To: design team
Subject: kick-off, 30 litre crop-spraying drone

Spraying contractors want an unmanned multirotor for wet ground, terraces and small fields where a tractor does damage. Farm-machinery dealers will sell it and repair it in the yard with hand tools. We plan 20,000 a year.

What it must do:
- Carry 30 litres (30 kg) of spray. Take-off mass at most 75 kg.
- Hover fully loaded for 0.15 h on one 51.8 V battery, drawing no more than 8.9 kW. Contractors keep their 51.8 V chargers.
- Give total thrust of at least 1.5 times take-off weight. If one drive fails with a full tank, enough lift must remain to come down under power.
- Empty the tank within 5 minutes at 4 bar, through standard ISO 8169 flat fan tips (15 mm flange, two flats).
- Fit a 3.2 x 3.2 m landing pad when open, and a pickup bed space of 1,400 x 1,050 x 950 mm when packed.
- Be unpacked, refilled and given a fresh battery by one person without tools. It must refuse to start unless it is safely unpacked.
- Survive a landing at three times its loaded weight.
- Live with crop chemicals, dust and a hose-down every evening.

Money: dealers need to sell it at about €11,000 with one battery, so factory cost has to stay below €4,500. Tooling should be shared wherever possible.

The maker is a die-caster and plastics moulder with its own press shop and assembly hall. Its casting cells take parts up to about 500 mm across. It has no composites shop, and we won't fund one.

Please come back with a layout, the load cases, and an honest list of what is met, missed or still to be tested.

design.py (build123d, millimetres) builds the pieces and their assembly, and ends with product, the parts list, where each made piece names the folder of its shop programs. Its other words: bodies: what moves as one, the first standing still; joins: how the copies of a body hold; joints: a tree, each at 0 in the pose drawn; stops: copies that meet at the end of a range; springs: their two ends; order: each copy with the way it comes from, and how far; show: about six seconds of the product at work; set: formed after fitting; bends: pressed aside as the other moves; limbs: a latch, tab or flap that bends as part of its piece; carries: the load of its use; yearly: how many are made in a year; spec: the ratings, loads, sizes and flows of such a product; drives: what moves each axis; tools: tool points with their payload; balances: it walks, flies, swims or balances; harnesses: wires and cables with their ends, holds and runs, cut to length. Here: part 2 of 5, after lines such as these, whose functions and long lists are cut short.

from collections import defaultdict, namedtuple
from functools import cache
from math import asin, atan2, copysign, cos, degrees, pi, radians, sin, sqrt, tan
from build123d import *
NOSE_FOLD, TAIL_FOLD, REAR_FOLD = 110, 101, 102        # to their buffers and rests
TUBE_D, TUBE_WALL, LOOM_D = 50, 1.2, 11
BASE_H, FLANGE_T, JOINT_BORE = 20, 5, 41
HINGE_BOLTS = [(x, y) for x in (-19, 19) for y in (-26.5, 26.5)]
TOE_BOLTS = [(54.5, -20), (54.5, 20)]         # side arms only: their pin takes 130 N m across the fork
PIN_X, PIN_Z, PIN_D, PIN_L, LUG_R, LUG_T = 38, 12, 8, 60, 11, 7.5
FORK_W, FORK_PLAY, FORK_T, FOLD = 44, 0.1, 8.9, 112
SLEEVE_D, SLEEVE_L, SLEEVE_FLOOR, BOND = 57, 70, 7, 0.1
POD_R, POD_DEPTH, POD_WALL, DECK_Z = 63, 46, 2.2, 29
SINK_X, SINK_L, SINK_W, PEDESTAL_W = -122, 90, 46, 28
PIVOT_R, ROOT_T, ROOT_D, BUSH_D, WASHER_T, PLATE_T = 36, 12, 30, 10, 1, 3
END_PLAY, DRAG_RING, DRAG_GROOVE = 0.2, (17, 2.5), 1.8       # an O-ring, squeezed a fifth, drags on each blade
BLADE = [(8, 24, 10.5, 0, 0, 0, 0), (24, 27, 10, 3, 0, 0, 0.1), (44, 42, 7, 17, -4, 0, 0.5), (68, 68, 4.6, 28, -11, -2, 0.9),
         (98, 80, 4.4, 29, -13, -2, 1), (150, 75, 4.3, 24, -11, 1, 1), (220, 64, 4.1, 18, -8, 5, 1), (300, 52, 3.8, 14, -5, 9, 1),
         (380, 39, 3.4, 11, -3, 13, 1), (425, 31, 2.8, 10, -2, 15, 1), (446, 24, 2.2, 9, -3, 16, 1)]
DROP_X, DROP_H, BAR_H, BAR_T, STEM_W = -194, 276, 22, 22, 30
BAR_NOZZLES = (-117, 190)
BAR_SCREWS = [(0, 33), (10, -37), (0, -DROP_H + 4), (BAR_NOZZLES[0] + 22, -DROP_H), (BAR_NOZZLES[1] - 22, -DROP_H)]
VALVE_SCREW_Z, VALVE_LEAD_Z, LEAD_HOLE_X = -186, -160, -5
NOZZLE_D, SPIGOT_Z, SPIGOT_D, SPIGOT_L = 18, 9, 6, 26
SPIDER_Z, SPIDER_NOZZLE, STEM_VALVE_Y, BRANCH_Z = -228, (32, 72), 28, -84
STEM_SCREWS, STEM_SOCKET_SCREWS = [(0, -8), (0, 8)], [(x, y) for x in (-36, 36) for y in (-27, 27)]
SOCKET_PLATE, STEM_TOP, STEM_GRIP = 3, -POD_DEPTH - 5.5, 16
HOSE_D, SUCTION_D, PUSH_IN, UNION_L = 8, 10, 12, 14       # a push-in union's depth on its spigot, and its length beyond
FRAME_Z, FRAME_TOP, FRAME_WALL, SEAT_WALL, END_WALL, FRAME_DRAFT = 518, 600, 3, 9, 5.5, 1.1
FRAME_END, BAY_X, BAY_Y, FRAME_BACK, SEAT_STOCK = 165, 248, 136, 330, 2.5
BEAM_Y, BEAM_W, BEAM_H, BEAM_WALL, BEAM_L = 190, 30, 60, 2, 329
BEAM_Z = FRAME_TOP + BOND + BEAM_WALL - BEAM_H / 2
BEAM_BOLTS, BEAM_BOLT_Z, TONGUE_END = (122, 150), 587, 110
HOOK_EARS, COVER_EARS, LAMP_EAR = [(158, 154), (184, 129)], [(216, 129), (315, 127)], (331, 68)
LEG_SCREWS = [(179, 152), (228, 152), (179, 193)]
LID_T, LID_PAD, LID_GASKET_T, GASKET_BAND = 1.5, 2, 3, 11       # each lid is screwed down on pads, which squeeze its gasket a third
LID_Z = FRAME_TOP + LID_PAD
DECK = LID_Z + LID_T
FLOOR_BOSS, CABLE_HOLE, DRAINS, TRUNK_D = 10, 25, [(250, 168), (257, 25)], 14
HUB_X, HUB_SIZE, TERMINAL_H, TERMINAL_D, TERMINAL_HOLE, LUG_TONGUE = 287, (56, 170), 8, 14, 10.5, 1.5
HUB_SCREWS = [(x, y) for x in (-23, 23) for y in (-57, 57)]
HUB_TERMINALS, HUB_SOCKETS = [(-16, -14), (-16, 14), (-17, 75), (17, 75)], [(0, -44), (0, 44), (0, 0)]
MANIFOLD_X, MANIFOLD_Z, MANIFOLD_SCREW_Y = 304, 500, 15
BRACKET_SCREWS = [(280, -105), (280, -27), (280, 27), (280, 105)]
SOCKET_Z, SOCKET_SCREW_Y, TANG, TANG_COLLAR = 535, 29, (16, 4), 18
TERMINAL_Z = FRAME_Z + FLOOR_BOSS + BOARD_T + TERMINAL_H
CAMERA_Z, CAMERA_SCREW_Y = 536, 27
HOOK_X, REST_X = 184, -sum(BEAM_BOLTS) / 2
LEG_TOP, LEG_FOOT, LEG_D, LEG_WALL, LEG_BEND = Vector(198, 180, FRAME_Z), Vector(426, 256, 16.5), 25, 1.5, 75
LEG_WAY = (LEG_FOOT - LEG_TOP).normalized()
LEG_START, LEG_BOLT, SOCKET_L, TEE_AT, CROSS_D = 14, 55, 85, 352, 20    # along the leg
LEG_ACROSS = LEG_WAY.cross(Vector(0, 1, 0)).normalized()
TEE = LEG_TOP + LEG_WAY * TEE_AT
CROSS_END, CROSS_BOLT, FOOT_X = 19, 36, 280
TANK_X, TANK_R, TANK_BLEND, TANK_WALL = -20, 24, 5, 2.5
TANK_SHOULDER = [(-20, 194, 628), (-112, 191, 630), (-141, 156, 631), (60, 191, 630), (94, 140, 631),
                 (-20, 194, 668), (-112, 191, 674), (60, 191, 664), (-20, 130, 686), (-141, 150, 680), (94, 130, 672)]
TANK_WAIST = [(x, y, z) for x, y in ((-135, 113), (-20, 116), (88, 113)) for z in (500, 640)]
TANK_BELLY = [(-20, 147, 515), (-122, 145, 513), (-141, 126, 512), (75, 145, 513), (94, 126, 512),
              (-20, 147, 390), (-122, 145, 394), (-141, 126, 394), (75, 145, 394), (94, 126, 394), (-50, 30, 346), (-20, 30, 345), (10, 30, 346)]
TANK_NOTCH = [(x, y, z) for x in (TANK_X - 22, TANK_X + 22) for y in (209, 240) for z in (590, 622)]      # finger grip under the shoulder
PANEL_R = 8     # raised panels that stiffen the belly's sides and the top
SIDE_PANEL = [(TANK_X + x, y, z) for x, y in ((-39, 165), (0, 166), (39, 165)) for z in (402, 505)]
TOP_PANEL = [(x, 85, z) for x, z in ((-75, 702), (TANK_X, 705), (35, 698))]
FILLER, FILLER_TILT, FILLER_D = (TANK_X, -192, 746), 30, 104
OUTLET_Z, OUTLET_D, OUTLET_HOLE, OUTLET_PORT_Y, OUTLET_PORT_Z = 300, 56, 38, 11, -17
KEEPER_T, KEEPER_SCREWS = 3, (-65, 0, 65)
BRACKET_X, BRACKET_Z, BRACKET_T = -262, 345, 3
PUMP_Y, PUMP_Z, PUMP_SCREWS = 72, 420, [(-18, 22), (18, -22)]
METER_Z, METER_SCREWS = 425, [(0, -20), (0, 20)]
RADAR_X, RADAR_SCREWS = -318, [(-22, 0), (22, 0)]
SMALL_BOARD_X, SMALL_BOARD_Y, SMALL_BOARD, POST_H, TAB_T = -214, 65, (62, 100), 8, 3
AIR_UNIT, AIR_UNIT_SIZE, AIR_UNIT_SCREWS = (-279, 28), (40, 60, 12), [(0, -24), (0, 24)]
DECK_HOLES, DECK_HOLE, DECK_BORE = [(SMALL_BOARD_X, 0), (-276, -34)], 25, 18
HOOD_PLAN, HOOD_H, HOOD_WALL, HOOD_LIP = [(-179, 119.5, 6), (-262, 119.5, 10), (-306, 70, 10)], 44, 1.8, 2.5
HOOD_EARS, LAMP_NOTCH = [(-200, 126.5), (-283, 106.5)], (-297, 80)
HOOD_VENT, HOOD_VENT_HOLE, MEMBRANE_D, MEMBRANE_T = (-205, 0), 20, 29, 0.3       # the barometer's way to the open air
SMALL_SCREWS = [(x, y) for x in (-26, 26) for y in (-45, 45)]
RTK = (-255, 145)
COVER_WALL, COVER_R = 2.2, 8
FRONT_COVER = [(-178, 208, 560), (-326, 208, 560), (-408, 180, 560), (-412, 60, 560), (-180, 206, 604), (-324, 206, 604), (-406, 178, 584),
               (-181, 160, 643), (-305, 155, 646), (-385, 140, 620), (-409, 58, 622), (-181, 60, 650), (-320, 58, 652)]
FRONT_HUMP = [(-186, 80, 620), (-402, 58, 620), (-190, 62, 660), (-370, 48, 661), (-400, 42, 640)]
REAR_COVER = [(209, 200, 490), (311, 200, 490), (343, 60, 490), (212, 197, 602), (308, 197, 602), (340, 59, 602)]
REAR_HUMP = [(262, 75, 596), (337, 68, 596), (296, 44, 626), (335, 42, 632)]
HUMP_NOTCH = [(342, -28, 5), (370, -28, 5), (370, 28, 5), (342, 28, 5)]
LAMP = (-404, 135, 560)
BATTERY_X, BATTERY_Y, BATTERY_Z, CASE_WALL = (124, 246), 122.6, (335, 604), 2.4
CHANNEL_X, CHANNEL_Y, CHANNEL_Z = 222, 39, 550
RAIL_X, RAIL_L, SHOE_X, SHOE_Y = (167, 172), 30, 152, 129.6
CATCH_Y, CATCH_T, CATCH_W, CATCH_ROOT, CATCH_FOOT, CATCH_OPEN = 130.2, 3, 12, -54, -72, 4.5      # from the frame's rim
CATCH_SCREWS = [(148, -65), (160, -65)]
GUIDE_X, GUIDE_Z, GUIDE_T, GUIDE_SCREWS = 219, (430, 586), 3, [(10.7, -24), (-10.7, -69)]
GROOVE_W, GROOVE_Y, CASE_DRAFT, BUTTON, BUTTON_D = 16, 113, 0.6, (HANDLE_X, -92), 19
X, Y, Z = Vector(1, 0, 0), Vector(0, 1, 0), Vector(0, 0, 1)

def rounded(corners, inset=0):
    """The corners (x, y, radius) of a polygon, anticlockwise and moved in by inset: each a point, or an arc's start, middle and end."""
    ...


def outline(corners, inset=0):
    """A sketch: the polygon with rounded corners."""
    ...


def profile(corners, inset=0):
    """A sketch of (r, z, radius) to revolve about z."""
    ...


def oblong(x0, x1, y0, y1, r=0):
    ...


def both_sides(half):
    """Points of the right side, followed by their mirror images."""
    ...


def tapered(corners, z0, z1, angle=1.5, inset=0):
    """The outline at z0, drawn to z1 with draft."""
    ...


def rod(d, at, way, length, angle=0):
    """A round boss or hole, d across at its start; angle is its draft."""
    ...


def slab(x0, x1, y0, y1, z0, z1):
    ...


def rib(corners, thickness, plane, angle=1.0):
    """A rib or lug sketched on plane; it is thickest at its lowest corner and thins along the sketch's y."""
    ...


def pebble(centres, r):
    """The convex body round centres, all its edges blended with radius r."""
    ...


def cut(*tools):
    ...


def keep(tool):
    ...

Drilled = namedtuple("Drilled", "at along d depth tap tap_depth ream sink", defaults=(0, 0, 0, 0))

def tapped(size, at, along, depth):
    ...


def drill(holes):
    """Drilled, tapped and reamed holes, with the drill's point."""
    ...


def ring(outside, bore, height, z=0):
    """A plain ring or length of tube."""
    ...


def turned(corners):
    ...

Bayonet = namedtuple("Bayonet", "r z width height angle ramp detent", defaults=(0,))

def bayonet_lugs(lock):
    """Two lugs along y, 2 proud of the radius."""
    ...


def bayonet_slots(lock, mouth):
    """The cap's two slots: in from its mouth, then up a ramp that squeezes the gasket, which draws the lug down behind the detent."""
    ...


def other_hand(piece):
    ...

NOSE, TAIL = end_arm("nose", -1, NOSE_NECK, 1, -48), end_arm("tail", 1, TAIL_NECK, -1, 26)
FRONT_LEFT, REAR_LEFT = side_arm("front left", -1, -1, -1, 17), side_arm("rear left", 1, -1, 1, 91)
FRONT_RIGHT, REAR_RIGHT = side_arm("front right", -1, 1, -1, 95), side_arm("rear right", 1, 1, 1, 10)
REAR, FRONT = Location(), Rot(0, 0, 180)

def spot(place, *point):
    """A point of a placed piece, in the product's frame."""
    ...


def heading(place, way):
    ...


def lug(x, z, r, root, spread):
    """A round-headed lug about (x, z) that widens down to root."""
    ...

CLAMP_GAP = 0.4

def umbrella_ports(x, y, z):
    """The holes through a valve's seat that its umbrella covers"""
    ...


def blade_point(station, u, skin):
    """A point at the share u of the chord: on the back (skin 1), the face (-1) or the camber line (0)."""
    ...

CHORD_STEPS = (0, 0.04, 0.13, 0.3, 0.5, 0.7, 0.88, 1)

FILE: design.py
def blade_section(station):
    back, face = ([blade_point(station, u, skin) for u in CHORD_STEPS] for skin in (1, -1))
    curves = [Edge.make_spline(points, parameters=list(CHORD_STEPS)) for points in (back, face)]
    return Face(Wire([curves[0], Edge.make_line(back[-1], face[-1]), curves[1], Edge.make_line(face[0], back[0])]))


@cache
def make_blade_ccw():
    """Blades are sorted by their moment about the pivot, and fitted in pairs that match within 0.2%."""
    r, half, eye = ROOT_D / 2, ROOT_T / 2, BUSH_D / 2 + 0.05
    with BuildPart() as part:
        foil = loft([blade_section(station) for station in BLADE])
        for u in (0.17, 0.39, 0.61, 0.83):      # flutes core the shank out from below
            walls = [[(x, blade_point(station, u + side, 0).Y) for x, station in zip((r - 1, 24, 44, 66), BLADE)] for side in (-0.065, 0.065)]
            cut(tapered(walls[0] + walls[1][::-1], -22, 14, 0.6) & (Pos(0, 0, -3.4) * foil))
        revolve(profile([(0, -half), (r - 0.2, -half, 1), (r, -0.8), (r, 0.8), (r - 0.2, half, 1), (0, half)]).rotate(Axis.Z, 180), Axis.Z)
        for face, floor in ((half, half - DRAG_GROOVE), (-half, -0.2)):     # the O-ring's groove, and coring
            revolve(profile([(8.35, face), (8.5, floor), (11.7, floor), (11.85, face)]), Axis.Z, mode=Mode.SUBTRACT)
        revolve(profile([(0, -half), (eye + 0.06, -half), (eye, -0.8), (eye, 0.8), (eye + 0.06, half), (0, half)]), Axis.Z, mode=Mode.SUBTRACT)
    return part.part


def make_blade_cw():
    return other_hand(make_blade_ccw())


# ---------------------------------------------------------------- spray bars and nozzles

BAR_WALL, EYE_D = 2, NOZZLE_D + 0.3
NOZZLE_LOCK = Bayonet(NOZZLE_D / 2, -BAR_H - 4.5, 3, 3, 30, 0.4)
KEYWAY = oblong(-1.65, 1.65, -EYE_D / 2 - 2.1, EYE_D / 2 + 2.1)
BAR_TOP, BAR_BOTTOM = BAR_H / 2 - DROP_H, -BAR_H / 2 - DROP_H
BAR_SHAPE = [(-20, -12), (-20, -34, 30), (-STEM_W / 2, -52, 30), (-STEM_W / 2, BAR_TOP, 22), (BAR_NOZZLES[0], BAR_TOP), (BAR_NOZZLES[0], BAR_BOTTOM),
             (BAR_NOZZLES[1], BAR_BOTTOM), (BAR_NOZZLES[1], BAR_TOP), (STEM_W / 2, BAR_TOP, 22), (STEM_W / 2, -52, 30), (20, -34, 30), (20, -12)]


def bar_skin(inset=0):
    with BuildPart() as part:
        add(Plane.XZ * tapered(BAR_SHAPE, 0, BAR_T / 2 - inset, 2, inset))
        ends = [e for e in part.edges().group_by(Axis.Y)[0] if e.center().Z > -16 or not BAR_NOZZLES[0] + 5 < e.center().X < BAR_NOZZLES[1] - 5]
        fillet([e for e in part.edges().group_by(Axis.Y)[0] if e not in ends], 8 - inset)
    return part.part


@cache
def bar_shell():
    """The half of a drop bar that lies toward -y, before its screw holes."""
    r = TUBE_D / 2
    with BuildPart() as part:
        add(bar_skin())
        revolve(outline([(-21.5, 0), (-20.5, r + 2.6, 1), (20.5, r + 2.6, 1), (21.5, 0)]), Axis.X)
        for x in BAR_NOZZLES:
            add(rod(EYE_D + 8, (x, 0, BAR_BOTTOM), Z, BAR_H))
        cut(bar_skin(BAR_WALL))
        for x, z in BAR_SCREWS:
            add(rod(10, (x, 0, z), -Y, BAR_T / 2 - 1, -1 if z < 0 else 1))
        add(Plane.XZ * tapered(oblong(-4, 4, r + 1, 32), 0, 4, 2))
        add(rod(7, (0, 0, VALVE_SCREW_Z), -Y, BAR_T / 2 - 1, -1))
        cut(rod(TUBE_D, (-30, 0, 0), X, 60), *(rod(EYE_D, (x, 0, BAR_BOTTOM - 1), Z, BAR_H + 2) for x in BAR_NOZZLES))
        extrude([Pos(x, 0, BAR_BOTTOM) * outline(KEYWAY) for x in BAR_NOZZLES], BAR_H, mode=Mode.SUBTRACT)
        add(rod(4, (0, -r - 0.5, 0), Y, 3, 2))
        cut(rod(2.8, (0, 0, VALVE_SCREW_Z), -Y, BAR_T), rod(8, (0, -5, VALVE_LEAD_Z), -Y, BAR_T))
        cut(slab(-300, 300, 0, 40, -300, 60), slab(-30, 30, -CLAMP_GAP / 2, 1, -50, 60))
    return part.part


def make_drop_bar():
    with BuildPart() as part:
        add(bar_shell())
        cut(*(rod(2.8, (x, 0, z), -Y, BAR_T / 2 - 2) for x, z in BAR_SCREWS))
    return part.part


BAR_SCREW_SEAT = 4.6


def make_drop_bar_cover():
    with BuildPart() as part:
        add(other_hand(bar_shell()))
        for x, z in BAR_SCREWS:
            cut(rod(3.8, (x, 0, z), Y, BAR_T), rod(7, (x, BAR_SCREW_SEAT, z), Y, 8, -1))
    return part.part


STEM_R = (14, 16.5)
SPIDER = [(sx * x, sy * y, r) for sx, sy in ((1, 1), (-1, 1), (-1, -1), (1, -1))
          for x, y, r in [(20, 28, 20), (40, 68, 4), (25, 76, 4), (8, 44, 6)][::sx * sy]]


def stem_skin(inset=0):
    with BuildPart() as part:
        revolve(profile([(0, STEM_TOP - inset), (STEM_R[0] - inset, STEM_TOP - inset), (STEM_R[1] - inset, SPIDER_Z - 4), (0, SPIDER_Z - 4)]), Axis.Z)
        add(tapered(SPIDER, SPIDER_Z - BAR_H, SPIDER_Z - inset, 2, inset))
    return part.part


def make_nozzle_stem():
    eyes = [(sx * SPIDER_NOZZLE[0], sy * SPIDER_NOZZLE[1], SPIDER_Z - BAR_H) for sx in (-1, 1) for sy in (-1, 1)]
    with BuildPart() as part:
        add([stem_skin(), *(rod(EYE_D + 8.6, eye, Z, BAR_H, 1) for eye in eyes)])
        cut(stem_skin(BAR_WALL) - [rod(EYE_D + 7.4, eye, Z, BAR_H, -0.6) for eye in eyes])
        for x, y, z in eyes:
            toward_valve = Plane((x, y, 0), (x, y - copysign(STEM_VALVE_Y, y), 0), Z)
            cut(rod(EYE_D + 0.5, (x, y, z), Z, BAR_H, 0.7), toward_valve * tapered(KEYWAY, z, z + BAR_H, 0.6, -0.25))
        for x, y in STEM_SCREWS:
            add(tapered(oblong(-3.5, 3.5, *sorted((copysign(4.5, y), copysign(13, y))), 2), STEM_TOP - 1, STEM_TOP - 12, 1))
            cut(rod(2.8, (x, y, STEM_TOP), -Z, 13))
        cut(*(rod(4.5, (0, y, SPIDER_Z), -Z, 3) for y in (-STEM_VALVE_Y, STEM_VALVE_Y)))
    return part.part


def make_stem_socket():
    """Its collar takes a knock on the stem to four screws near the tub's wall, which are reached from outside"""
    (x, y), r, under, mouth = STEM_SOCKET_SCREWS[-1], STEM_R[0] + 0.1, -POD_DEPTH - SOCKET_PLATE, STEM_TOP - STEM_GRIP
    arm = [(x + 8, y - 1, 5), (x + 1, y + 8, 5)]
    plate = [(19.5, 0, 8), *arm, (0, 17.5, 8), *((-u, v, c) for u, v, c in arm[::-1])]
    with BuildPart() as part:
        add(tapered([*plate, *((-u, -v, c) for u, v, c in plate)], -POD_DEPTH, under, 2))
        add(rod(2 * r + 6.4, (0, 0, under), -Z, under - mouth, 1))
        for u, v in STEM_SOCKET_SCREWS:
            add(rib([(r + 1, 0), (38, 0), (r + 1, 14)], 2.2, Plane((0, 0, under), (u, v, 0), (-v, u, 0))))
        cut(rod(2 * r, (0, 0, STEM_TOP), -Z, STEM_GRIP, -0.8), rod(2 * r, (0, 0, under), Z, SOCKET_PLATE, -2))
        with Locations(*STEM_SCREWS, *STEM_SOCKET_SCREWS):
            Hole(1.9, depth=-STEM_TOP)
    return part.part


NOZZLE_END = -BAR_H - 8
NOZZLE_BORE = [(0, NOZZLE_END), (6.3, NOZZLE_END), (5.85, 13, 1.5), (0, 13)]
NOZZLE_GASKET, TIP_FLANGE, TIP_D, TIP_FLATS = (17.5, 9, 2), 2, 12.3, 10       # ISO 8169 tip
TIP_Z = NOZZLE_END - NOZZLE_GASKET[2] + NOZZLE_LOCK.ramp     # the cap squeezes the gasket


def make_nozzle_body():
    """Origin under its collar. Two keys clock it, two lugs take the cap; the spigot takes a 6 mm push-in fitting."""
    r = NOZZLE_D / 2
    with BuildPart() as part:
        revolve(profile([(0, NOZZLE_END), (r - 0.6, NOZZLE_END), (r, NOZZLE_END + 0.6), (r, 0), (12, 0.3), (12, 2.5), (r + 0.5, 3.2),
                         (r + 0.5, 15.5, 2.5), (0, 16)]), Axis.Z)
        add([rod(SPIGOT_D, (0, 0, SPIGOT_Z), X, SPIGOT_L), slab(-1.5, 1.5, -r - 2, r + 2, -8, 1), bayonet_lugs(NOZZLE_LOCK)])
        cut(turned(NOZZLE_BORE), rod(3.8, (SPIGOT_L, 0, SPIGOT_Z), -X, SPIGOT_L, 0.6))
    return part.part


def make_nozzle_cap():
    """Holds a standard flat fan tip by its 15 mm flange, and clocks the fan by the tip's flats."""
    floor, flat = TIP_Z - TIP_FLANGE, TIP_FLATS / 2 + 0.1
    keyed = rod(TIP_D + 0.3, (0, 0, floor), -Z, 3) & slab(-TIP_D, TIP_D, -flat, flat, floor, floor - 3)
    with BuildPart() as part:
        revolve(profile([(0, -BAR_H), (12.4, -BAR_H), (12, floor - 2.5, 2), (0, floor - 2.5)]), Axis.Z)
        add(tapered(oblong(-19, 19, -1.6, 1.6, 1.2), -BAR_H, floor, 1.5))
        cut(rod(NOZZLE_D + 0.2, (0, 0, floor), Z, 20, -0.55), keyed, *bayonet_slots(NOZZLE_LOCK, -BAR_H))
    return part.part


RISER_Z = (SPIDER_Z + 46, BRANCH_Z - 6)


def make_riser():
    return ring(HOSE_D, 6, RISER_Z[1] - RISER_Z[0])


MANIFOLD_PORT, MANIFOLD_BORES = 28, [(4.6, Y), (4.6, -Y), (4.3, -Z), (4, X)]
SPIGOT_ROOT, ELBOW_DROP, ELBOW_REACH = MANIFOLD_PORT - PUSH_IN, 7, 21
MANIFOLD_FOOT_X, MANIFOLD_FOOT = 11, [(-1.5, 21, 3.12), (0, 21, 3.12), (17, 20.7, 2.93)]       # x, half width, thickness


def make_manifold():
    """One inlet from below, and an outlet toward each of three arms; each spigot takes an 8 mm push-in fitting"""
    top = FRAME_Z - MANIFOLD_Z
    with BuildPart() as part:
        Sphere(7, rotation=(0, 0, 135))
        for way in (Y, -Y, -Z, X):
            add(Plane((0, 0, 0), z_dir=way) * turned([(0, 5), (4.5, 5), (4.3, SPIGOT_ROOT), (HOSE_D / 2 + 0.04, SPIGOT_ROOT), (HOSE_D / 2 - 0.07, MANIFOLD_PORT, 0.6), (0, MANIFOLD_PORT)]))
        for reach in (-1.5, 1.5):
            add(Plane.YZ * tapered(oblong(-11, 11, 3.4, top - 1), 0, reach, 2))
        loft([Plane.YZ.offset(x) * outline(oblong(-half, half, top - t, top)) for x, half, t in MANIFOLD_FOOT], ruled=True)
        cut(*(rod(d, way * MANIFOLD_PORT, -way, MANIFOLD_PORT, 0.55) for d, way in MANIFOLD_BORES))
        cut(*(rod(4.5, (MANIFOLD_FOOT_X, y, top), -Z, 4) for y in (-MANIFOLD_SCREW_Y, MANIFOLD_SCREW_Y)))
    return part.part


# ---------------------------------------------------------------- tank

FILLER_PLACE = Pos(FILLER) * Rot(FILLER_TILT, 0, 0)
OUTLET_PLACE, LUG_DIMPLE = Pos(TANK_X, 0, OUTLET_Z), 0.35
FILLER_LOCK, OUTLET_LOCK = Bayonet(FILLER_D / 2, -6.5, 10, 2.2, 25, 1.5), Bayonet(OUTLET_D / 2, 7.5, 7, 2.2, 30, 1.5, 0.5)


@cache
def tank_skin(inset=0, neck_extra=0):
    with BuildPart() as part:
        add(pebble(both_sides(TANK_SHOULDER), TANK_R - inset))
        for body in (pebble(both_sides(TANK_WAIST), TANK_R - inset), pebble(both_sides(TANK_BELLY), TANK_R - inset),
                     FILLER_PLACE * rod(FILLER_D - 2 * inset, (0, 0, neck_extra), -Z, 100 + neck_extra),
                     OUTLET_PLACE * turned([(0, inset), (OUTLET_D / 2 - inset, inset, 5 - inset), (OUTLET_D / 2 - inset, 40), (0, 40)])):
            add(body)
            fillet(part.edges(Select.NEW), TANK_BLEND + inset)
        for side in (-1, 1):
            cut(pebble([(x, side * y, z) for x, y, z in TANK_NOTCH], TANK_BLEND + inset))
            fillet(part.edges(Select.NEW), TANK_BLEND - inset)
        for panel in (SIDE_PANEL, TOP_PANEL):
            add(pebble(both_sides(panel), PANEL_R - inset))
            fillet(part.edges(Select.NEW), TANK_BLEND + inset)
        if inset:       # the wall dimples behind the filler's lugs
            with Locations(*(FILLER_PLACE * Pos(0, side * (FILLER_D / 4 - inset + LUG_DIMPLE), FILLER_LOCK.z) for side in (-1, 1))):
                Sphere(FILLER_D / 4)
        else:
            add([FILLER_PLACE * bayonet_lugs(FILLER_LOCK), OUTLET_PLACE * bayonet_lugs(OUTLET_LOCK)])
    return part.part


TANK_HOLES = [Drilled((TANK_X, 0, OUTLET_Z), Z, OUTLET_HOLE, 5)]


def make_tank():
    with BuildPart() as part:
        add(tank_skin())
        cut(tank_skin(TANK_WALL, 1))
        drill(TANK_HOLES)
    return part.part


FILLER_GASKET, OUTLET_GASKET, SQUEEZED = (FILLER_D + 1.5, FILLER_D - 14, 4), (OUTLET_D - 0.5, OUTLET_HOLE, 4), 2.7
CAP_SKIRT, VENT_Z, COLLAR = 15, 4.5, (FILLER_D + 14, FILLER_D - 5, 8)


def make_filler_cap():
    r, top = FILLER_D / 2, SQUEEZED + 3
    with BuildPart() as part:
        revolve(profile([(r + 0.5, -CAP_SKIRT), (r + 3.3, -CAP_SKIRT), (r + 2.9, top, 3), (r - 7, top, 3), (r - 10, VENT_Z, 3), (0, VENT_Z),
                         (0, VENT_Z - 3), (r - 10, VENT_Z - 3, 3), (r - 7.5, SQUEEZED), (r + 0.25, SQUEEZED)]), Axis.Z)
        with PolarLocations(r + 2.6, 4, 45):
            add(rod(4, (0, 0, -CAP_SKIRT), Z, CAP_SKIRT + 1, 2))
        cut(*bayonet_slots(FILLER_LOCK, -CAP_SKIRT), *umbrella_ports(0, 0, VENT_Z - 3))
        Hole(3)     # seat of the vent valve
    return part.part


def make_filler_collar():
    """A rubber drip ring, stretched over the lugs onto the neck."""
    return ring(*COLLAR)


OUTLET_PORT_X, SUMP_Z, STRAINER_RIM = -44, -28, 1
CAP_LEDGE = -2 * SQUEEZED - STRAINER_RIM


def make_outlet_cap():
    """Twists on under the tank and clamps the strainer between two gaskets; a spigot for each pump takes a 10 mm push-in fitting"""
    r, ledge = OUTLET_D / 2, CAP_LEDGE
    with BuildPart() as part:
        revolve(profile([(0, CAP_SKIRT), (r + 3.1, CAP_SKIRT), (r + 2.8, ledge - 2.5, 2), (24, ledge - 3.5), (23.5, SUMP_Z, 3), (0, SUMP_Z)]), Axis.Z)
        for y in (-OUTLET_PORT_Y, OUTLET_PORT_Y):
            add([rod(SUCTION_D, (OUTLET_PORT_X, y, OUTLET_PORT_Z), X, PUSH_IN), rod(SUCTION_D, (OUTLET_PORT_X + PUSH_IN, y, OUTLET_PORT_Z), X, 18, -0.7)])
        revolve(profile([(0, CAP_SKIRT), (r + 0.5, CAP_SKIRT), (r + 0.24, ledge), (21.2, ledge), (20.7, SUMP_Z + 3, 1), (0, SUMP_Z + 3)]), Axis.Z, mode=Mode.SUBTRACT)
        cut(*(rod(6.8, (OUTLET_PORT_X, y, OUTLET_PORT_Z), X, 34, 0.6) for y in (-OUTLET_PORT_Y, OUTLET_PORT_Y)))
        cut(*bayonet_slots(OUTLET_LOCK, CAP_SKIRT))
        Hole(4.1)
    return part.part


KEEPER_Z = BEAM_Z - BEAM_H / 2 - KEEPER_T
KEEPER = [(-104, 200, 8), (-165, 146, 8), (-165, 112, 2), (-160.6, 112, 2), (-160.6, 138.2, 23), (TANK_X, 144.8, 24), (113.6, 138.2, 23),
          (113.6, 112, 2), (119, 112, 2), (119, 150, 8), (80, 200, 8)]
KEEPER_WINDOWS = [(x, 162) for x in range(-120, 90, 34)]
TANK_PAD = oblong(TANK_X - 45, TANK_X + 45, -12, 10, 3)


def make_tank_keeper():
    """Reaches from under the beam into the tank's waist, and holds it down and lengthwise."""
    with BuildPart() as part:
        extrude(outline(KEEPER), KEEPER_T)
        with Locations(*((x, BEAM_Y) for x in KEEPER_SCREWS)):
            Hole(2.25)
        with Locations(*KEEPER_WINDOWS):
            Hole(11)
    return part.part


def make_tank_pad():
    with BuildPart() as part:
        extrude(outline(TANK_PAD), 3)
    return part.part


BRACKET_R, BRACKET_HALF, BRACKET_LIP, SHELF_HALF, SHELF_END = 4, 116, -292, 22, RADAR_X - 34
BRACKET_HOLES = [*((side * PUMP_Y + y, PUMP_Z + z, 4.5) for side in (-1, 1) for y, z in PUMP_SCREWS), *((y, METER_Z + z, 4.5) for y, z in METER_SCREWS),
                 *((y, 482, 36) for y in (-80, -27, 27, 80))]


def make_pump_bracket():
    """A channel under the front frame: pumps behind its web, flow meter before it, radar under its shelf"""
    t, r, back = BRACKET_T, BRACKET_R, BRACKET_X + BRACKET_T
    section = [(BRACKET_LIP, FRAME_Z), (back, FRAME_Z, r + t), (back, BRACKET_Z, r + t), (SHELF_END, BRACKET_Z), (SHELF_END, BRACKET_Z + t),
               (BRACKET_X, BRACKET_Z + t, r), (BRACKET_X, FRAME_Z - t, r), (BRACKET_LIP, FRAME_Z - t)]
    with BuildPart() as part:
        extrude(profile(section), BRACKET_HALF, both=True)
        for side in (-1, 1):
            corner = [(side * y, z, r) for y, z, r in ((SHELF_HALF, 300, 0), (SHELF_HALF, 362, 5), (BRACKET_HALF, 388, 0), (BRACKET_HALF, 300, 0))]
            extrude(Plane.YZ * outline(corner), -400, mode=Mode.SUBTRACT)
        cut(*(rod(d, (BRACKET_X, y, z), X, t) for y, z, d in BRACKET_HOLES))
        cut(*(rod(4.5, (-x, y, FRAME_Z), -Z, t) for x, y in BRACKET_SCREWS), *(rod(4.5, (RADAR_X + x, y, BRACKET_Z), Z, t) for x, y in RADAR_SCREWS))
    return part.part


# ---------------------------------------------------------------- frame

SEAT = spot(REAR_RIGHT.joint, 0, 0, -BASE_H)
SEAT_WAY = heading(REAR_RIGHT.joint, Z)
SEAT_PLANE = Plane(SEAT, SEAT_WAY.cross(Z), SEAT_WAY)
FLOOR_Z = FRAME_Z + FRAME_WALL
EARS = [*HOOK_EARS, *COVER_EARS, LAMP_EAR]
CATCH_PLACE = Pos(FRAME_END, 0, FRAME_TOP) * Rot(0, -FRAME_DRAFT, 0)
GUIDES, GUIDE_WALL = [Pos(GUIDE_X, 0) * turn for turn in (REAR, FRONT)], Pos(0, BAY_Y, FRAME_TOP) * Rot(FRAME_DRAFT, 0, 0)
TONGUE_Z = FRAME_TOP - BEAM_H + 2 * (BEAM_WALL + BOND)


def seat_y(x, proud):
    """The line of the right hinge seat in plan, moved outward by proud."""
    return SEAT.Y + (proud - (x - SEAT.X) * SEAT_WAY.X) / SEAT_WAY.Y


def frame_plan(wall=0, seat=0):
    """The rim of an end frame, less the thickness of its plain walls and of its hinge seats."""
    end, corner = FRAME_END + END_WALL * wall / FRAME_WALL, 296 - wall * 0.7
    return both_sides([(BAY_X + wall, BAY_Y + wall, 14 + wall), (end, BAY_Y + wall, 7 - wall), (end, seat_y(end, SEAT_STOCK - seat), 3),
                       (corner, seat_y(corner, SEAT_STOCK - seat), 10 - wall), (FRAME_BACK + SEAT_STOCK - seat, 42 + 2.2 * seat, 10)])


LID_SCREWS = [(FRAME_BACK - 5, 42), (BAY_X + 5, 42), (BAY_X + 5, 105), *((x, seat_y(x, -5.7)) for x in (214, 276))]
TRUNK_CLIPS = [Pos(277, side * 138, TERMINAL_Z + 1) * Rot(0, 0, 90 + 38 * side) for side in (1, -1)]       # x along the trunk
CLIP_FOOT = Vector(0, -TRUNK_D / 2 - 7, -TRUNK_D / 2 - 1)


def bay_wall_x(z):
    return BAY_X + (FRAME_TOP - z) * tan(radians(FRAME_DRAFT))


@cache
def frame_casting():
    half = BEAM_W / 2 - BEAM_WALL - BOND
    pads = [(x + dx, half - wall) for x in BEAM_BOLTS for dx, wall in ((-8, 3), (-4.5, 5.4), (4.5, 5.4), (8, 3))]      # for the beams' screws
    way = [(TONGUE_END - 9, 3 - half), (TONGUE_END - 9, half - 3), *pads[:-1], (FRAME_END + 9, half - 5), (FRAME_END + 9, 3 - half)]
    with BuildPart() as part:
        add(tapered(frame_plan(), FRAME_TOP, FRAME_Z, FRAME_DRAFT))
        for y in (-BEAM_Y, BEAM_Y):     # tongues that go into the side beams
            add(tapered(oblong(TONGUE_END, FRAME_END + 4, y - half, y + half, 1.2), FRAME_TOP, TONGUE_Z, 0.7))
        for (x, y), angle in zip(EARS, (0, 90, 90, 196, 196)):
            for side in (-1, 1):
                add(Pos(x, side * y) * Rot(0, 0, side * angle) * tapered(oblong(-6, 11, -6, 6, 5), FRAME_TOP, FRAME_TOP - 6.5, 3))
        with BuildPart(mode=Mode.SUBTRACT) as room:
            add(tapered(frame_plan(FRAME_WALL, SEAT_WALL), FRAME_TOP, FLOOR_Z, FRAME_DRAFT))
            fillet(room.edges().group_by(Axis.Z)[0], 1.2)
        for y in (-BEAM_Y, BEAM_Y):     # cable ways
            cut(Pos(0, y) * tapered([(u, v * copysign(1, y)) for u, v in way], FRAME_TOP, TONGUE_Z + 3, 1.2))
        for x, y in both_sides(LID_SCREWS):
            add(rod(7.4, (x, y, FRAME_TOP), -Z, FRAME_TOP - FLOOR_Z, -0.7) & tapered(frame_plan(), FRAME_TOP, FRAME_Z, FRAME_DRAFT))
        add([rod(d, (x, y, FRAME_TOP), Z, LID_PAD, 5) for d, points in ((7.2, LID_SCREWS), (9.5, EARS)) for x, y in both_sides(points)])
        for y in (-BEAM_Y, BEAM_Y):     # ribs that carry each tongue's inner wall on into the floor
            web = [(FRAME_END + 5, FLOOR_Z), (FRAME_END + 48, FLOOR_Z), (FRAME_END + 47, FLOOR_Z + 5), (FRAME_END + 5, FRAME_TOP - 28)]
            add(rib(web, 4.4, Plane.XZ.offset(copysign(half - 1, y) - y), FRAME_DRAFT))
        for side in (-1, 1):            # rails that the battery hangs on
            add(tapered(oblong(*RAIL_X, *sorted((side * (BATTERY_Y + 0.6), side * (BAY_Y + 3))), 1.5), FRAME_TOP, FRAME_TOP - RAIL_L, 1.2))
        add(tapered(oblong(FRAME_BACK + SEAT_STOCK - SEAT_WALL, FRAME_BACK + SEAT_STOCK, -36, 36, 1.5), FRAME_TOP, FRAME_TOP + 8, 3))
        side_seat = SEAT_PLANE * slab(-90, 90, -60, 60, 0, 10)
        cut(side_seat, side_seat.mirror(Plane.XZ), slab(FRAME_BACK, FRAME_BACK + 10, -56, 56, FRAME_Z, FRAME_TOP + 10))
        for x, y in LID_SCREWS[-2:]:    # flutes core the seats out behind the lid's columns
            flute = rod(9, Vector(x, y, FLOOR_Z + 2) + SEAT_WAY * 8.9, Z - SEAT_WAY * SEAT_WAY.Z, 62)
            cut(flute, flute.mirror(Plane.XZ))
        for x, y, z in [*((HUB_X + x, y, FRAME_Z + FLOOR_BOSS) for x, y in HUB_SCREWS), *(spot(clip, CLIP_FOOT) for clip in TRUNK_CLIPS),
                        *((x, y, FLOOR_Z + 3) for x, y in BRACKET_SCREWS + both_sides([(MANIFOLD_X + MANIFOLD_FOOT_X, MANIFOLD_SCREW_Y)]))]:
            add(rod(9, (x, y, FLOOR_Z), Z, z - FLOOR_Z, 3.5))
    return part.part


def hinge_bolts(arm):
    return HINGE_BOLTS + TOE_BOLTS if arm.side else HINGE_BOLTS

def frame_holes(arms, place):
    """The holes of the end frame at place; each hinge's bolt pattern sets the angle of its fold."""
    holes = []
    for arm in arms:
        joint = place.inverse() * arm.joint
        way = heading(joint, -Z)
        for x, y in [(0, 0), *hinge_bolts(arm)]:
            at = spot(joint, x, y, -BASE_H)
            if not arm.side:
                at += way * ((FRAME_BACK - at.X) / way.X - (0.5 if x else 0))
            holes.append(tapped(5, at, way, 11) if x else Drilled(at, way if arm.side else -X, CABLE_HOLE, 10))
    holes += [tapped(4, (x, y, LID_Z), -Z, 10) for x, y in both_sides(EARS + LID_SCREWS)]
    holes.append(tapped(4, spot(TRUNK_CLIPS[place is FRONT], CLIP_FOOT), -Z, 8.5))
    holes += [tapped(5, (x, side * (BEAM_Y + BEAM_W / 2 - BEAM_WALL), BEAM_BOLT_Z), Y * -side, 8) for x in BEAM_BOLTS for side in (-1, 1)]
    holes += [Drilled((x, y, FRAME_Z), Z, 5.5, 4) for x, y in both_sides(LEG_SCREWS + DRAINS)]
    holes += [tapped(3, (HUB_X + x, y, FRAME_Z + FLOOR_BOSS), -Z, 7.2) for x, y in HUB_SCREWS]
    holes += [tapped(4, (MANIFOLD_X + MANIFOLD_FOOT_X, y, FRAME_Z), Z, 8) for y in (-MANIFOLD_SCREW_Y, MANIFOLD_SCREW_Y)]
    holes += [tapped(4, (FRAME_BACK, y, CAMERA_Z), -X, 10) for y in (-CAMERA_SCREW_Y, CAMERA_SCREW_Y)]
    holes.append(Drilled((FRAME_BACK, 0, CAMERA_Z + 7), -X, 10, 10))
    if place is FRONT:
        return holes + [tapped(4, (x, y, FRAME_Z), Z, 8) for x, y in BRACKET_SCREWS]
    holes += [Drilled(spot(CATCH_PLACE, -1, y, z), X, 4.5, 8) for y, z in CATCH_SCREWS]
    holes += [Drilled(spot(guide * GUIDE_WALL, x, -1, z), heading(guide, Y), 4.5, 6) for guide in GUIDES for x, z in GUIDE_SCREWS]
    holes += [Drilled((BAY_X, y, TERMINAL_Z + TANG[1] / 2), X, TANG_COLLAR, 6) for x, y in HUB_TERMINALS[:2]]
    return holes + [Drilled((BAY_X, y, SOCKET_Z), X, 4.5, 6) for y in (-SOCKET_SCREW_Y, SOCKET_SCREW_Y)]


FRONT_FRAME_HOLES = frame_holes([NOSE, FRONT_LEFT, FRONT_RIGHT], FRONT)
REAR_FRAME_HOLES = frame_holes([TAIL, REAR_LEFT, REAR_RIGHT], REAR)


def end_frame(holes):
    with BuildPart() as part:
        add(frame_casting())
        drill(holes)
    return part.part


def make_front_frame():
    return end_frame(FRONT_FRAME_HOLES)


def make_rear_frame():
    return end_frame(REAR_FRAME_HOLES)


def sheet(plan, thickness, holes=(), windows=()):
    """A flat blank; holes: (x, y, d)."""
    with BuildPart() as part:
        with BuildSketch():
            add(outline(plan))
            for window in windows:
                add(outline(window), mode=Mode.SUBTRACT)
            for x, y, d in holes:
                with Locations((x, y)):
                    Circle(d / 2, mode=Mode.SUBTRACT)
        extrude(amount=thickness)
    return part.part


LUG_FACE = FRAME_BACK + SEAT_STOCK - SEAT_WALL
LID_SEAT = [(FRAME_END, seat_y(FRAME_END, -1), 2), (297, seat_y(297, -1), 6)]
LID_RIM = [(FRAME_END, BAY_Y + 2, 1), (FRAME_END, 148, 2), (152, 148, 5), (152, 160, 5), (FRAME_END, 160, 2), *LID_SEAT,
           (322, 130, 8), (338, 66, 8), (FRAME_BACK, 36.5, 1), (LUG_FACE - 0.4, 36.5, 1)]
REAR_LID = both_sides([(BAY_X, BAY_Y, 14), (222, BAY_Y, 2), (222, 123.4, 5), (178, 123.4, 5), (178, BAY_Y, 2), *LID_RIM])
FRONT_LID = both_sides(LID_RIM[1:])
LID_HOLES = [(x, y, 4.3) for x, y in both_sides(EARS + LID_SCREWS)]
# The front lid is turned half round with its frame
DECK_PUNCHES = [(-x, -y, d) for d, points in (
    (DECK_HOLE, DECK_HOLES), (4.3, both_sides([RTK])), (5.4, both_sides(HOOD_EARS)), (3.2, [(AIR_UNIT[0] + x, AIR_UNIT[1] + y) for x, y in AIR_UNIT_SCREWS]),
    *((d, [(SMALL_BOARD_X + x, side * SMALL_BOARD_Y + y) for x, y in SMALL_SCREWS]) for d, side in ((3.2, -1), (4.2, 1)))) for x, y in points]
LID_GASKET = both_sides([(BAY_X - 0.5, BAY_Y, 14), (FRAME_END - 0.5, BAY_Y, 3), (FRAME_END - 0.5, seat_y(FRAME_END, -0.7), 2), (297, seat_y(297, -0.7), 6),
                         (FRAME_BACK + 0.5, 50, 6), (FRAME_BACK + 0.5, 36, 1), (LUG_FACE, 36, 1)])
GASKET_WINDOW = both_sides([(BAY_X + GASKET_BAND, BAY_Y + 8, 22), (FRAME_END + 8, BAY_Y + 8, 3), (FRAME_END + 8, seat_y(FRAME_END + 8, -12), 3),
                            (288, seat_y(288, -12), 3), (LUG_FACE - 6, 55, 6)])
GASKET_HOLES = [(x, y, 6.9) for x, y in both_sides(LID_SCREWS)]


def make_rear_lid():
    """Closes the frame's channel into a box, which takes the arms' twist, and keeps the spray off the power board"""
    return sheet(REAR_LID, LID_T, LID_HOLES)


def make_front_lid():
    """Also spans the bay, as the avionics' deck"""
    return sheet(FRONT_LID, LID_T, LID_HOLES + DECK_PUNCHES)


def make_lid_gasket():
    return sheet(LID_GASKET, LID_GASKET_T, GASKET_HOLES, [GASKET_WINDOW])


BEAM_HOLES = [*(Drilled((side * x, BEAM_W / 2, BEAM_BOLT_Z - BEAM_Z), -Y, 5.5, 4) for x in BEAM_BOLTS for side in (-1, 1)),
              *(Drilled((x, 0, -BEAM_H / 2), Z, 6, 4) for x in KEEPER_SCREWS)]


def make_side_beam():
    with BuildPart() as part:
        with BuildSketch(Plane.YZ):
            RectangleRounded(BEAM_W, BEAM_H, BEAM_WALL)
            Rectangle(BEAM_W - 2 * BEAM_WALL, BEAM_H - 2 * BEAM_WALL, mode=Mode.SUBTRACT)
        extrude(amount=BEAM_L / 2, both=True)
        drill(BEAM_HOLES)
    return part.part


def stowed_tube(arm=FRONT_RIGHT, fold=FOLD, x=HOOK_X):
    """Where a folded tube passes its hook or rest, as (y, z)."""
    folded = arm.joint * Pos(PIN_X, 0, PIN_Z) * Rot(0, fold, 0) * Pos(-PIN_X, 0, -PIN_Z)
    way = heading(folded, Z)
    at = folded.position + way * ((x - folded.position.X) / way.X)
    return at.Y, at.Z


HOOK_FOOT_T, HORN_T, HOOK_ROOF = 4, 15, 29      # the lower jaw stands 13 below the tube, to clear the hose


def hook_foot_z(x):
    return DECK + HOOK_FOOT_T - abs(x - HOOK_X) * tan(radians(0.6))


def make_arm_hook_right():
    (y, z), foot, mid = stowed_tube(), DECK + HOOK_FOOT_T, Plane.YZ.offset(HOOK_X)
    horn = [(168, foot - 1), (206, foot - 1), (y - 24, z - 47, 8), (y + 15, z - 45, 2), (y + 15, z - 38, 2), (y - 27.5, z - 38, 27), (y - 27.5, z + HOOK_ROOF, 27),
            (y + 15, z + HOOK_ROOF, 2), (y + 15, z + 36, 2), (y - 32, z + 38, 14)]
    sole = [(151, 146, 4), (177, 138, 4), (177, 123.2, 3), (200, 123.2, 2), (200, 208, 2), (165, 208, 2), (165, 170, 3), (151, 163, 4)]
    with BuildPart() as part:
        add(tapered(sole, foot, DECK, 1.5))
        extrude(profile([(140, DECK), *((x, hook_foot_z(x)) for x in (140, HOOK_X, 210)), (210, DECK)]), -220, mode=Mode.INTERSECT)
        for side in (-1, 1):
            add(mid * tapered(horn, 0, side * HORN_T / 2, 1))
            cut(mid * tapered(horn, side * HORN_T / 2, side * 1.5, 1, 2.3))
        cut(*(rod(4.5, (x, y, DECK - 1), Z, HOOK_FOOT_T + 2) for x, y in HOOK_EARS))
    return part.part


def make_arm_hook_left():
    return other_hand(make_arm_hook_right())


REST_AT, REST_Y, REST_T, REST_BACK = stowed_tube(REAR_RIGHT, REAR_FOLD, REST_X), BEAM_Y + BEAM_W / 2, 4, 26.3
REST_SOLE = oblong(REST_X - 21, REST_X + 21, BEAM_Z - 27, BEAM_Z + 25, 4)


def rest_face_y(x):
    return REST_Y + REST_T - abs(x - REST_X) * tan(radians(0.6))


def make_arm_rest_right():
    """Hangs from the beam, and stops and holds the folded rear arm."""
    # It reaches out far enough to keep the arm's spray bar off the front leg
    (y, z), foot, mid = REST_AT, REST_Y + REST_T, Plane.YZ.offset(REST_X)
    horn = [(foot - 1, 595), (foot - 1, 500, 40), (y - 42, z - 45, 14), (y + 15, z - 45, 2), (y + 15, z - 38, 2), (y - REST_BACK, z - 38, 17),
            (y - REST_BACK, z + HOOK_ROOF, 26), (y + 15, z + HOOK_ROOF, 2), (y + 15, z + 36, 2), (foot + 18, z + 46, 30), (foot + 7, 595, 2)]
    with BuildPart() as part:
        add(Plane.XZ * tapered(REST_SOLE, -foot, -REST_Y, 1.5))
        face = [(x, rest_face_y(x)) for x in (REST_X - 30, REST_X, REST_X + 30)]
        extrude(outline([(face[0][0], REST_Y), *face, (face[-1][0], REST_Y)]), 620, mode=Mode.INTERSECT)
        for side in (-1, 1):
            add(mid * tapered(horn, 0, side * HORN_T / 2, 1))
            cut(mid * tapered(horn, side * HORN_T / 2, side * 1.5, 1, 2.3))
        cut(*(rod(5.5, (-x, REST_Y - 1, BEAM_BOLT_Z), Y, REST_T + 2) for x in BEAM_BOLTS))
    return part.part


def make_arm_rest_left():
    return other_hand(make_arm_rest_right())


# ---------------------------------------------------------------- landing gear

LEG_SOCKET_D, LEG_FLANGE_T, TEE_D = 32, 6, 32
LEG_SOCKET_HOLES = [Drilled(LEG_TOP + LEG_WAY * SOCKET_L, -LEG_WAY, LEG_D - 2 * LEG_WALL, SOCKET_L + 30),
                    Drilled(LEG_TOP + LEG_WAY * SOCKET_L, -LEG_WAY, LEG_D + 0.5, SOCKET_L - LEG_START + 0.5),
                    Drilled(LEG_TOP + LEG_WAY * LEG_BOLT + LEG_ACROSS * 18, -LEG_ACROSS, 5.3, 36),
                    *(tapped(5, (x, y, FRAME_Z), -Z, 9) for x, y in LEG_SCREWS)]
LEG_PLANE = Plane(LEG_TOP, LEG_ACROSS, LEG_WAY)


def leg_socket_casting():
    plan = [(168, 144, 7), (237, 144, 7), (226, 190, 16), (200, 201, 20), (168, 203, 7)]
    with BuildPart() as part:
        under = LEG_WAY * (LEG_FLANGE_T / -LEG_WAY.Z)
        loft([Pos(0, 0, FRAME_Z) * outline(plan), Pos(Z * FRAME_Z + under) * outline(plan, 0.6)], ruled=True)
        add(rod(LEG_SOCKET_D + 1.6, LEG_TOP - LEG_WAY * 10, LEG_WAY, SOCKET_L + 10, 0.7))
        for angle in (-90, 135):        # gussets
            add(LEG_PLANE.location * Rot(0, 0, angle) * rib([(14, -14), (29, -14), (28, 10), (14, 70)], 5, Plane.XZ, 0.8))
        split(bisect_by=Plane.XY.offset(FRAME_Z), keep=Keep.BOTTOM)
        cut((LEG_PLANE * rod(LEG_D - 1.2, (0, 0, SOCKET_L), -Z, SOCKET_L + 10, 1.3)).split(Plane.XY.offset(FRAME_Z - 3), Keep.BOTTOM))
    return part.part


def make_leg_socket_right():
    with BuildPart() as part:
        add(leg_socket_casting())
        drill(LEG_SOCKET_HOLES)
    return part.part


def make_leg_socket_left():
    return other_hand(make_leg_socket_right())


def ahead(point):
    """The like point at the front."""
    return Vector(-point.X, point.Y, point.Z)


SKID_PATH = [LEG_TOP + LEG_WAY * LEG_START, LEG_FOOT, ahead(LEG_FOOT), ahead(LEG_TOP + LEG_WAY * LEG_START)]
SKID_HOLES = [Drilled(end(LEG_TOP + LEG_WAY * s + LEG_ACROSS * (LEG_D / 2)), end(-LEG_ACROSS), 5.2, LEG_D + 1) for s in (LEG_BOLT, TEE_AT) for end in (Vector, ahead)]


def make_landing_frame():
    with BuildPart() as part:
        with BuildLine() as path:
            FilletPolyline(*SKID_PATH, radius=LEG_BEND)
        with BuildSketch(Plane(SKID_PATH[0], z_dir=LEG_WAY)):
            Circle(LEG_D / 2)
            Circle(LEG_D / 2 - LEG_WALL, mode=Mode.SUBTRACT)
        sweep(path=path.line)
        drill(SKID_HOLES)
    return part.part


CROSS_HALF = TEE.Y - CROSS_END
CROSS_HOLES = [Drilled((CROSS_D / 2, side * (TEE.Y - CROSS_BOLT), 0), -X, 5.2, CROSS_D + 1) for side in (-1, 1)]


def make_cross_tube():
    with BuildPart() as part:
        with BuildSketch(Plane.XZ):
            Circle(CROSS_D / 2)
            Circle(CROSS_D / 2 - LEG_WALL, mode=Mode.SUBTRACT)
        extrude(amount=CROSS_HALF, both=True)
        drill(CROSS_HOLES)
    return part.part


TEE_LEG = Vector(0, LEG_WAY.Y, -sqrt(1 - LEG_WAY.Y ** 2))
TEE_HALF, TEE_REACH, TEE_LAND = 22, 48, 0.2


def tee_ends():
    """Gives the clamp's three end faces their draft."""
    ends = [(y, (side * (TEE_HALF - 0.1) - y * TEE_LEG.Y) / TEE_LEG.Z) for y, side in ((20, 1), (20, -1), (0.1 - TEE_REACH, -1), (0.1 - TEE_REACH, 1))]
    return Plane.YZ * tapered(ends, CLAMP_GAP / 2, 20, 1.5)


def make_tee_clamp():
    """Half of the joint: the cross tube comes in along -y, the bolts along x."""
    with BuildPart() as part:
        for way, r, start, end in ((TEE_LEG, TEE_D / 2, -TEE_HALF, TEE_HALF), (-Y, CROSS_D / 2 + 3.5, 0, TEE_REACH)):
            add(Plane((0, 0, 0), -X, way) * turned([(0, start), (r, start), (r, end), (0, end)]))
        add([rod(11, (r, y, 0), -X, 3, -8) for r, y in ((TEE_D / 2 + TEE_LAND, 0), (CROSS_D / 2 + 3.5 + TEE_LAND, -CROSS_BOLT))])       # flats under heads and nuts
        cut(rod(LEG_D, TEE_LEG * -30, TEE_LEG, 60), rod(CROSS_D, (0, 0, 0), -Y, TEE_REACH))
        cut(*(rod(5.3, (20, y, 0), -X, 20, -1) for y in (0, -CROSS_BOLT)))
        keep(tee_ends())
    return part.part


def make_tee_clamp_back():
    return other_hand(make_tee_clamp())


FOOT, BUFFER = (2 * LEG_FOOT.Z, LEG_D - 1, 70), (45, CROSS_D - 1, SINK_W)


def make_pod_buffer():
    """On the cross tube: the folded nose or tail pod comes to rest on it"""
    return ring(*BUFFER)


def make_skid_foot():
    return ring(*FOOT)


# ---------------------------------------------------------------- covers

def cover_skin(bodies, inset):
    with BuildPart() as part:
        for centres in bodies:
            add(pebble(both_sides(centres), COVER_R - inset))
    return part.part


@cache
def front_skin(inset=0):
    with BuildPart() as part:
        add(cover_skin((FRONT_COVER, FRONT_HUMP), inset))
        with Locations(*both_sides([RTK])):
            add(turned([(0, 625), (25 - inset, 625), (22 - inset, 682 - inset, 6 - inset), (0, 682 - inset)]))
    return part.part


FRONT_RIM, REAR_RIM, WELL_D = 575, 508, 9
TAB_Z = DECK + TAB_T
FRONT_WELLS, REAR_WELLS = (both_sides([(aft * x, y, z) for (x, y), z in zip(COVER_EARS, floors)]) for aft, floors in ((-1, (DECK, TAB_Z)), (1, (DECK, DECK))))


def screw_wells(skin, wells):
    """Wells that lead the cover's screws down to the frame's ears."""
    for x, y, z in wells:
        add(rod(WELL_D + 3.4, (x, y, z), Z, 70, -1) & skin)
        cut(rod(WELL_D, (x, y, z + COVER_WALL), Z, 70, -1), rod(4.5, (x, y, z), Z, 3))


def make_front_cover():
    with BuildPart() as part:
        add(front_skin())
        cut(front_skin(COVER_WALL))
        extrude(profile([(-450, 500), (-450, FRONT_RIM), (-345, FRONT_RIM), (-328, 607), (-150, 607), (-150, 500)]), 250, both=True, mode=Mode.SUBTRACT)
        extrude(Plane.YZ.offset(-395) * outline([(-37, 560), (37, 560), (35, 622, 7), (-35, 622, 7)]), -40, mode=Mode.SUBTRACT)      # for the neck
        screw_wells(front_skin(COVER_WALL / 2), FRONT_WELLS)
    return part.part


@cache
def rear_skin(inset=0):
    with BuildPart() as part:
        add(cover_skin((REAR_COVER, REAR_HUMP), inset))
        cut(tapered(HUMP_NOTCH, FRAME_TOP, 650, -4, -inset))
    return part.part


def make_rear_cover():
    with BuildPart() as part:
        add(rear_skin())
        cut(rear_skin(COVER_WALL))
        extrude(profile([(400, 450), (400, REAR_RIM), (311, REAR_RIM), (306, 604, 3), (150, 604), (150, 450)]), 250, both=True, mode=Mode.SUBTRACT)
        cut(tapered(oblong(150, BAY_X + 0.3, -BATTERY_Y - 0.6, BATTERY_Y + 0.6, 8), FRAME_TOP, 620, 1))       # for the battery
        extrude(Plane.YZ.offset(335) * outline([(-38, 500), (38, 500), (35, 613, 7), (-35, 613, 7)]), 30, mode=Mode.SUBTRACT)       # for neck and camera; open below, so that the cover lifts off
        screw_wells(rear_skin(COVER_WALL / 2), REAR_WELLS)
    return part.part


CHIN_PLAN = [(-339, 42, 5), (-412, 42, 8), (-408, 164, 14), (-345, 186, 8), (-322, 150, 8), (-339, 85, 20)]
CHIN_Z, LAMP_D = (540, TAB_Z), 30
CHIN_SLOPE = [(-346, CHIN_Z[1]), (-456, CHIN_Z[1] - 35.5), (-456, 650), (-346, 650)]


def chin_skin(inset=0):
    with BuildPart() as part:
        add(tapered(CHIN_PLAN, CHIN_Z[1], CHIN_Z[0] + inset, 1.5, inset))
        fillet(part.edges().group_by(Axis.Z)[0], 3.4 - inset)
    return part.part


def make_lamp_housing_right():
    """Closes the nose from below; the lamp looks out under the cover's skirt."""
    with BuildPart() as part:
        add(chin_skin())
        cut(chin_skin(COVER_WALL))
        extrude(profile(CHIN_SLOPE), 200, both=True, mode=Mode.SUBTRACT)
        extrude(Pos(0, 0, DECK) * outline([(-324, 61, 5), (-340, 61), (-340, 85, 21), (-327, 135), (-307, 134, 5)]), TAB_T)
        cut(*(rod(4.5, (-x, y, DECK), Z, TAB_T) for x, y in (LAMP_EAR, COVER_EARS[1])))
        cut(rod(LAMP_D, Vector(LAMP) + X * 5, -X, 15))
    return part.part


def make_lamp_housing_left():
    return other_hand(make_lamp_housing_right())


HOOD, HOOD_Z, HOOD_EAR_T = both_sides(HOOD_PLAN), DECK + LID_PAD, 2.5


def hood_skin(inset=0):
    with BuildPart() as part:
        add(tapered(HOOD, HOOD_Z, HOOD_Z + HOOD_H - inset, 1.5, inset))
        fillet(part.edges().group_by(Axis.Z)[-1], 4.5 - inset)
    return part.part


def make_avionics_hood():
    """Seals the boards under the front cover; the leads of lamps and antennas pass its notches in sealant"""
    with BuildPart() as part:
        add([hood_skin(), tapered(HOOD, HOOD_Z, HOOD_Z + HOOD_WALL, 2, -HOOD_LIP)])
        for x, y in both_sides(HOOD_EARS):
            add([rod(15, (x, y, HOOD_Z), Z, HOOD_EAR_T, 2), rod(8, (x, y, HOOD_Z), -Z, LID_PAD, 2)])
            cut(rod(4.5, (x, y, DECK), Z, 6, 1))
        cut(hood_skin(HOOD_WALL), rod(HOOD_VENT_HOLE, (*HOOD_VENT, HOOD_Z + HOOD_H), -Z, HOOD_WALL, -1.5))
        for side in (-1, 1):
            extrude(Pos(0, side * HOOD_PLAN[0][1]) * profile(lug(RTK[0], HOOD_Z + 1.6, 1.2, DECK, 3)), 5, both=True, mode=Mode.SUBTRACT)
            extrude(Plane.YZ.offset(LAMP_NOTCH[0]) * outline(lug(side * LAMP_NOTCH[1], HOOD_Z + 2.5, 2, DECK, 3)), 8, both=True, mode=Mode.SUBTRACT)
    return part.part


def make_vent_membrane():
    return turned(oblong(0, MEMBRANE_D / 2, 0, MEMBRANE_T))


def grown(corners, by):
    """The corners of a convex polygon, moved outward."""
    return [(point.X, point.Y, corner[2] + by) for (point,), corner in zip(rounded([c[:2] for c in corners], -by), corners)]


HOOD_GASKET = grown(HOOD, HOOD_LIP), grown(HOOD, -HOOD_WALL - 0.7)


def make_hood_gasket():
    return sheet(HOOD_GASKET[0], LID_GASKET_T, windows=HOOD_GASKET[1:])


# ---------------------------------------------------------------- battery

CASE_PLAN = oblong(*BATTERY_X, -BATTERY_Y, BATTERY_Y, 9)
LID_TOP = BATTERY_Z[1] + 8


def case_skin(inset=0):
    with BuildPart() as part:
        add(tapered(CASE_PLAN, BATTERY_Z[1], BATTERY_Z[0] + inset, CASE_DRAFT, inset))
        fillet(part.edges().group_by(Axis.Z)[0], 5 - inset)
        cut(tapered(oblong(CHANNEL_X - 2.3, 280, -CHANNEL_Y - 2.3, CHANNEL_Y + 2.3, 4), BATTERY_Z[0], CHANNEL_Z + inset, CASE_DRAFT, -inset))
        cut(*(guide * tapered(oblong(-GROOVE_W / 2, GROOVE_W / 2, GROOVE_Y, 150, 4), BATTERY_Z[0], GUIDE_Z[1] + 3 + inset, CASE_DRAFT, -inset) for guide in GUIDES))
    return part.part


CONTACT_WINDOW = (227, 240, -30, 30)


def make_battery_case():
    """A groove in each side runs on a guide, a shoe ahead of it hangs on the frame's rail, and a channel in its back slides down over the socket."""
    low, high = RAIL_X[0] - 0.4, RAIL_X[1] + 0.4
    with BuildPart() as part:
        add(tapered(oblong(SHOE_X, high + CASE_WALL, -SHOE_Y, SHOE_Y, 1), BATTERY_Z[1], FRAME_TOP - RAIL_L, 0.6))
        cut(*(tapered(oblong(*span, -140, 140), FRAME_TOP, FRAME_TOP - RAIL_L, -1) for span in ((low, high), (SHOE_X + CASE_WALL, low - CASE_WALL))))
        add(case_skin())
        cut(case_skin(CASE_WALL), slab(*CONTACT_WINDOW, CHANNEL_Z - 1, CHANNEL_Z + 3))
    return part.part


def guide_point(z, play):
    """The corner of the battery's groove at that height, less the play."""
    taper = (z - BATTERY_Z[0]) * tan(radians(CASE_DRAFT))
    return Vector(GROOVE_W / 2 - taper - play, GROOVE_Y + taper + play, z)


def make_battery_guide():
    """Tapered like its groove: it takes the battery with 5 of play, 230 before the contacts meet, and holds it with 0.4 when it is home"""
    low, high = (spot(GUIDE_WALL.inverse(), guide_point(z, 0.05) + Y * 2) for z in GUIDE_Z)
    bar, wall = [(low.X, low.Z, 3), (high.X, high.Z, 4.5), (-high.X, high.Z, 4.5), (-low.X, low.Z, 3)], GUIDE_WALL * Plane.XZ.location
    with BuildPart() as part:
        add([wall * tapered(bar, 0, 30, 0.55), wall * tapered(oblong(-15, 15, FRAME_Z - FRAME_TOP + 2, -12, 3), 0, GUIDE_T, 2)])
        nose = Plane(spot(GUIDE_WALL, low), z_dir=heading(GUIDE_WALL, X.cross(low - high)))
        split(bisect_by=nose)
        cut((wall * tapered(bar, 0, 30, 0.55, CASE_WALL)).split(nose.offset(CASE_WALL)))
        cut(*(wall * rod(4.5, (x, z, 0), Z, GUIDE_T) for x, z in GUIDE_SCREWS))
    return part.part


def make_battery_catch():
    """A springy blade whose barb clicks over the battery's right shoe; a thumb pushes it outward."""
    y, back, end = CATCH_Y, CATCH_Y + CATCH_T, CATCH_SCREWS[1][0] + 7
    blade = [(y, CATCH_FOOT), (back, CATCH_FOOT), (back, CATCH_ROOT - CATCH_T, 1), (end, CATCH_ROOT - CATCH_T), (end, CATCH_ROOT), (back, CATCH_ROOT, 2),
             (back, 4, 2), (back - 1.2, 8, 2), (back + 4, 21, 1), (y + 4, 22, 1), (y - 3.6, 5.8), (y - 3.6, 4.8), (y, 4.8, 0.5)]
    with BuildPart() as part:
        add([Plane.YZ * tapered(blade, 0, -CATCH_W, 0.6), Plane.YZ * tapered(oblong(y, end, CATCH_FOOT, CATCH_ROOT), 0, -CATCH_T, 0.6)])
        cut(*(rod(4.5, (0, *at), -X, CATCH_T) for at in CATCH_SCREWS))
    return part.part


GRIP_WELL = oblong(150, 220, -62, 62, 12)
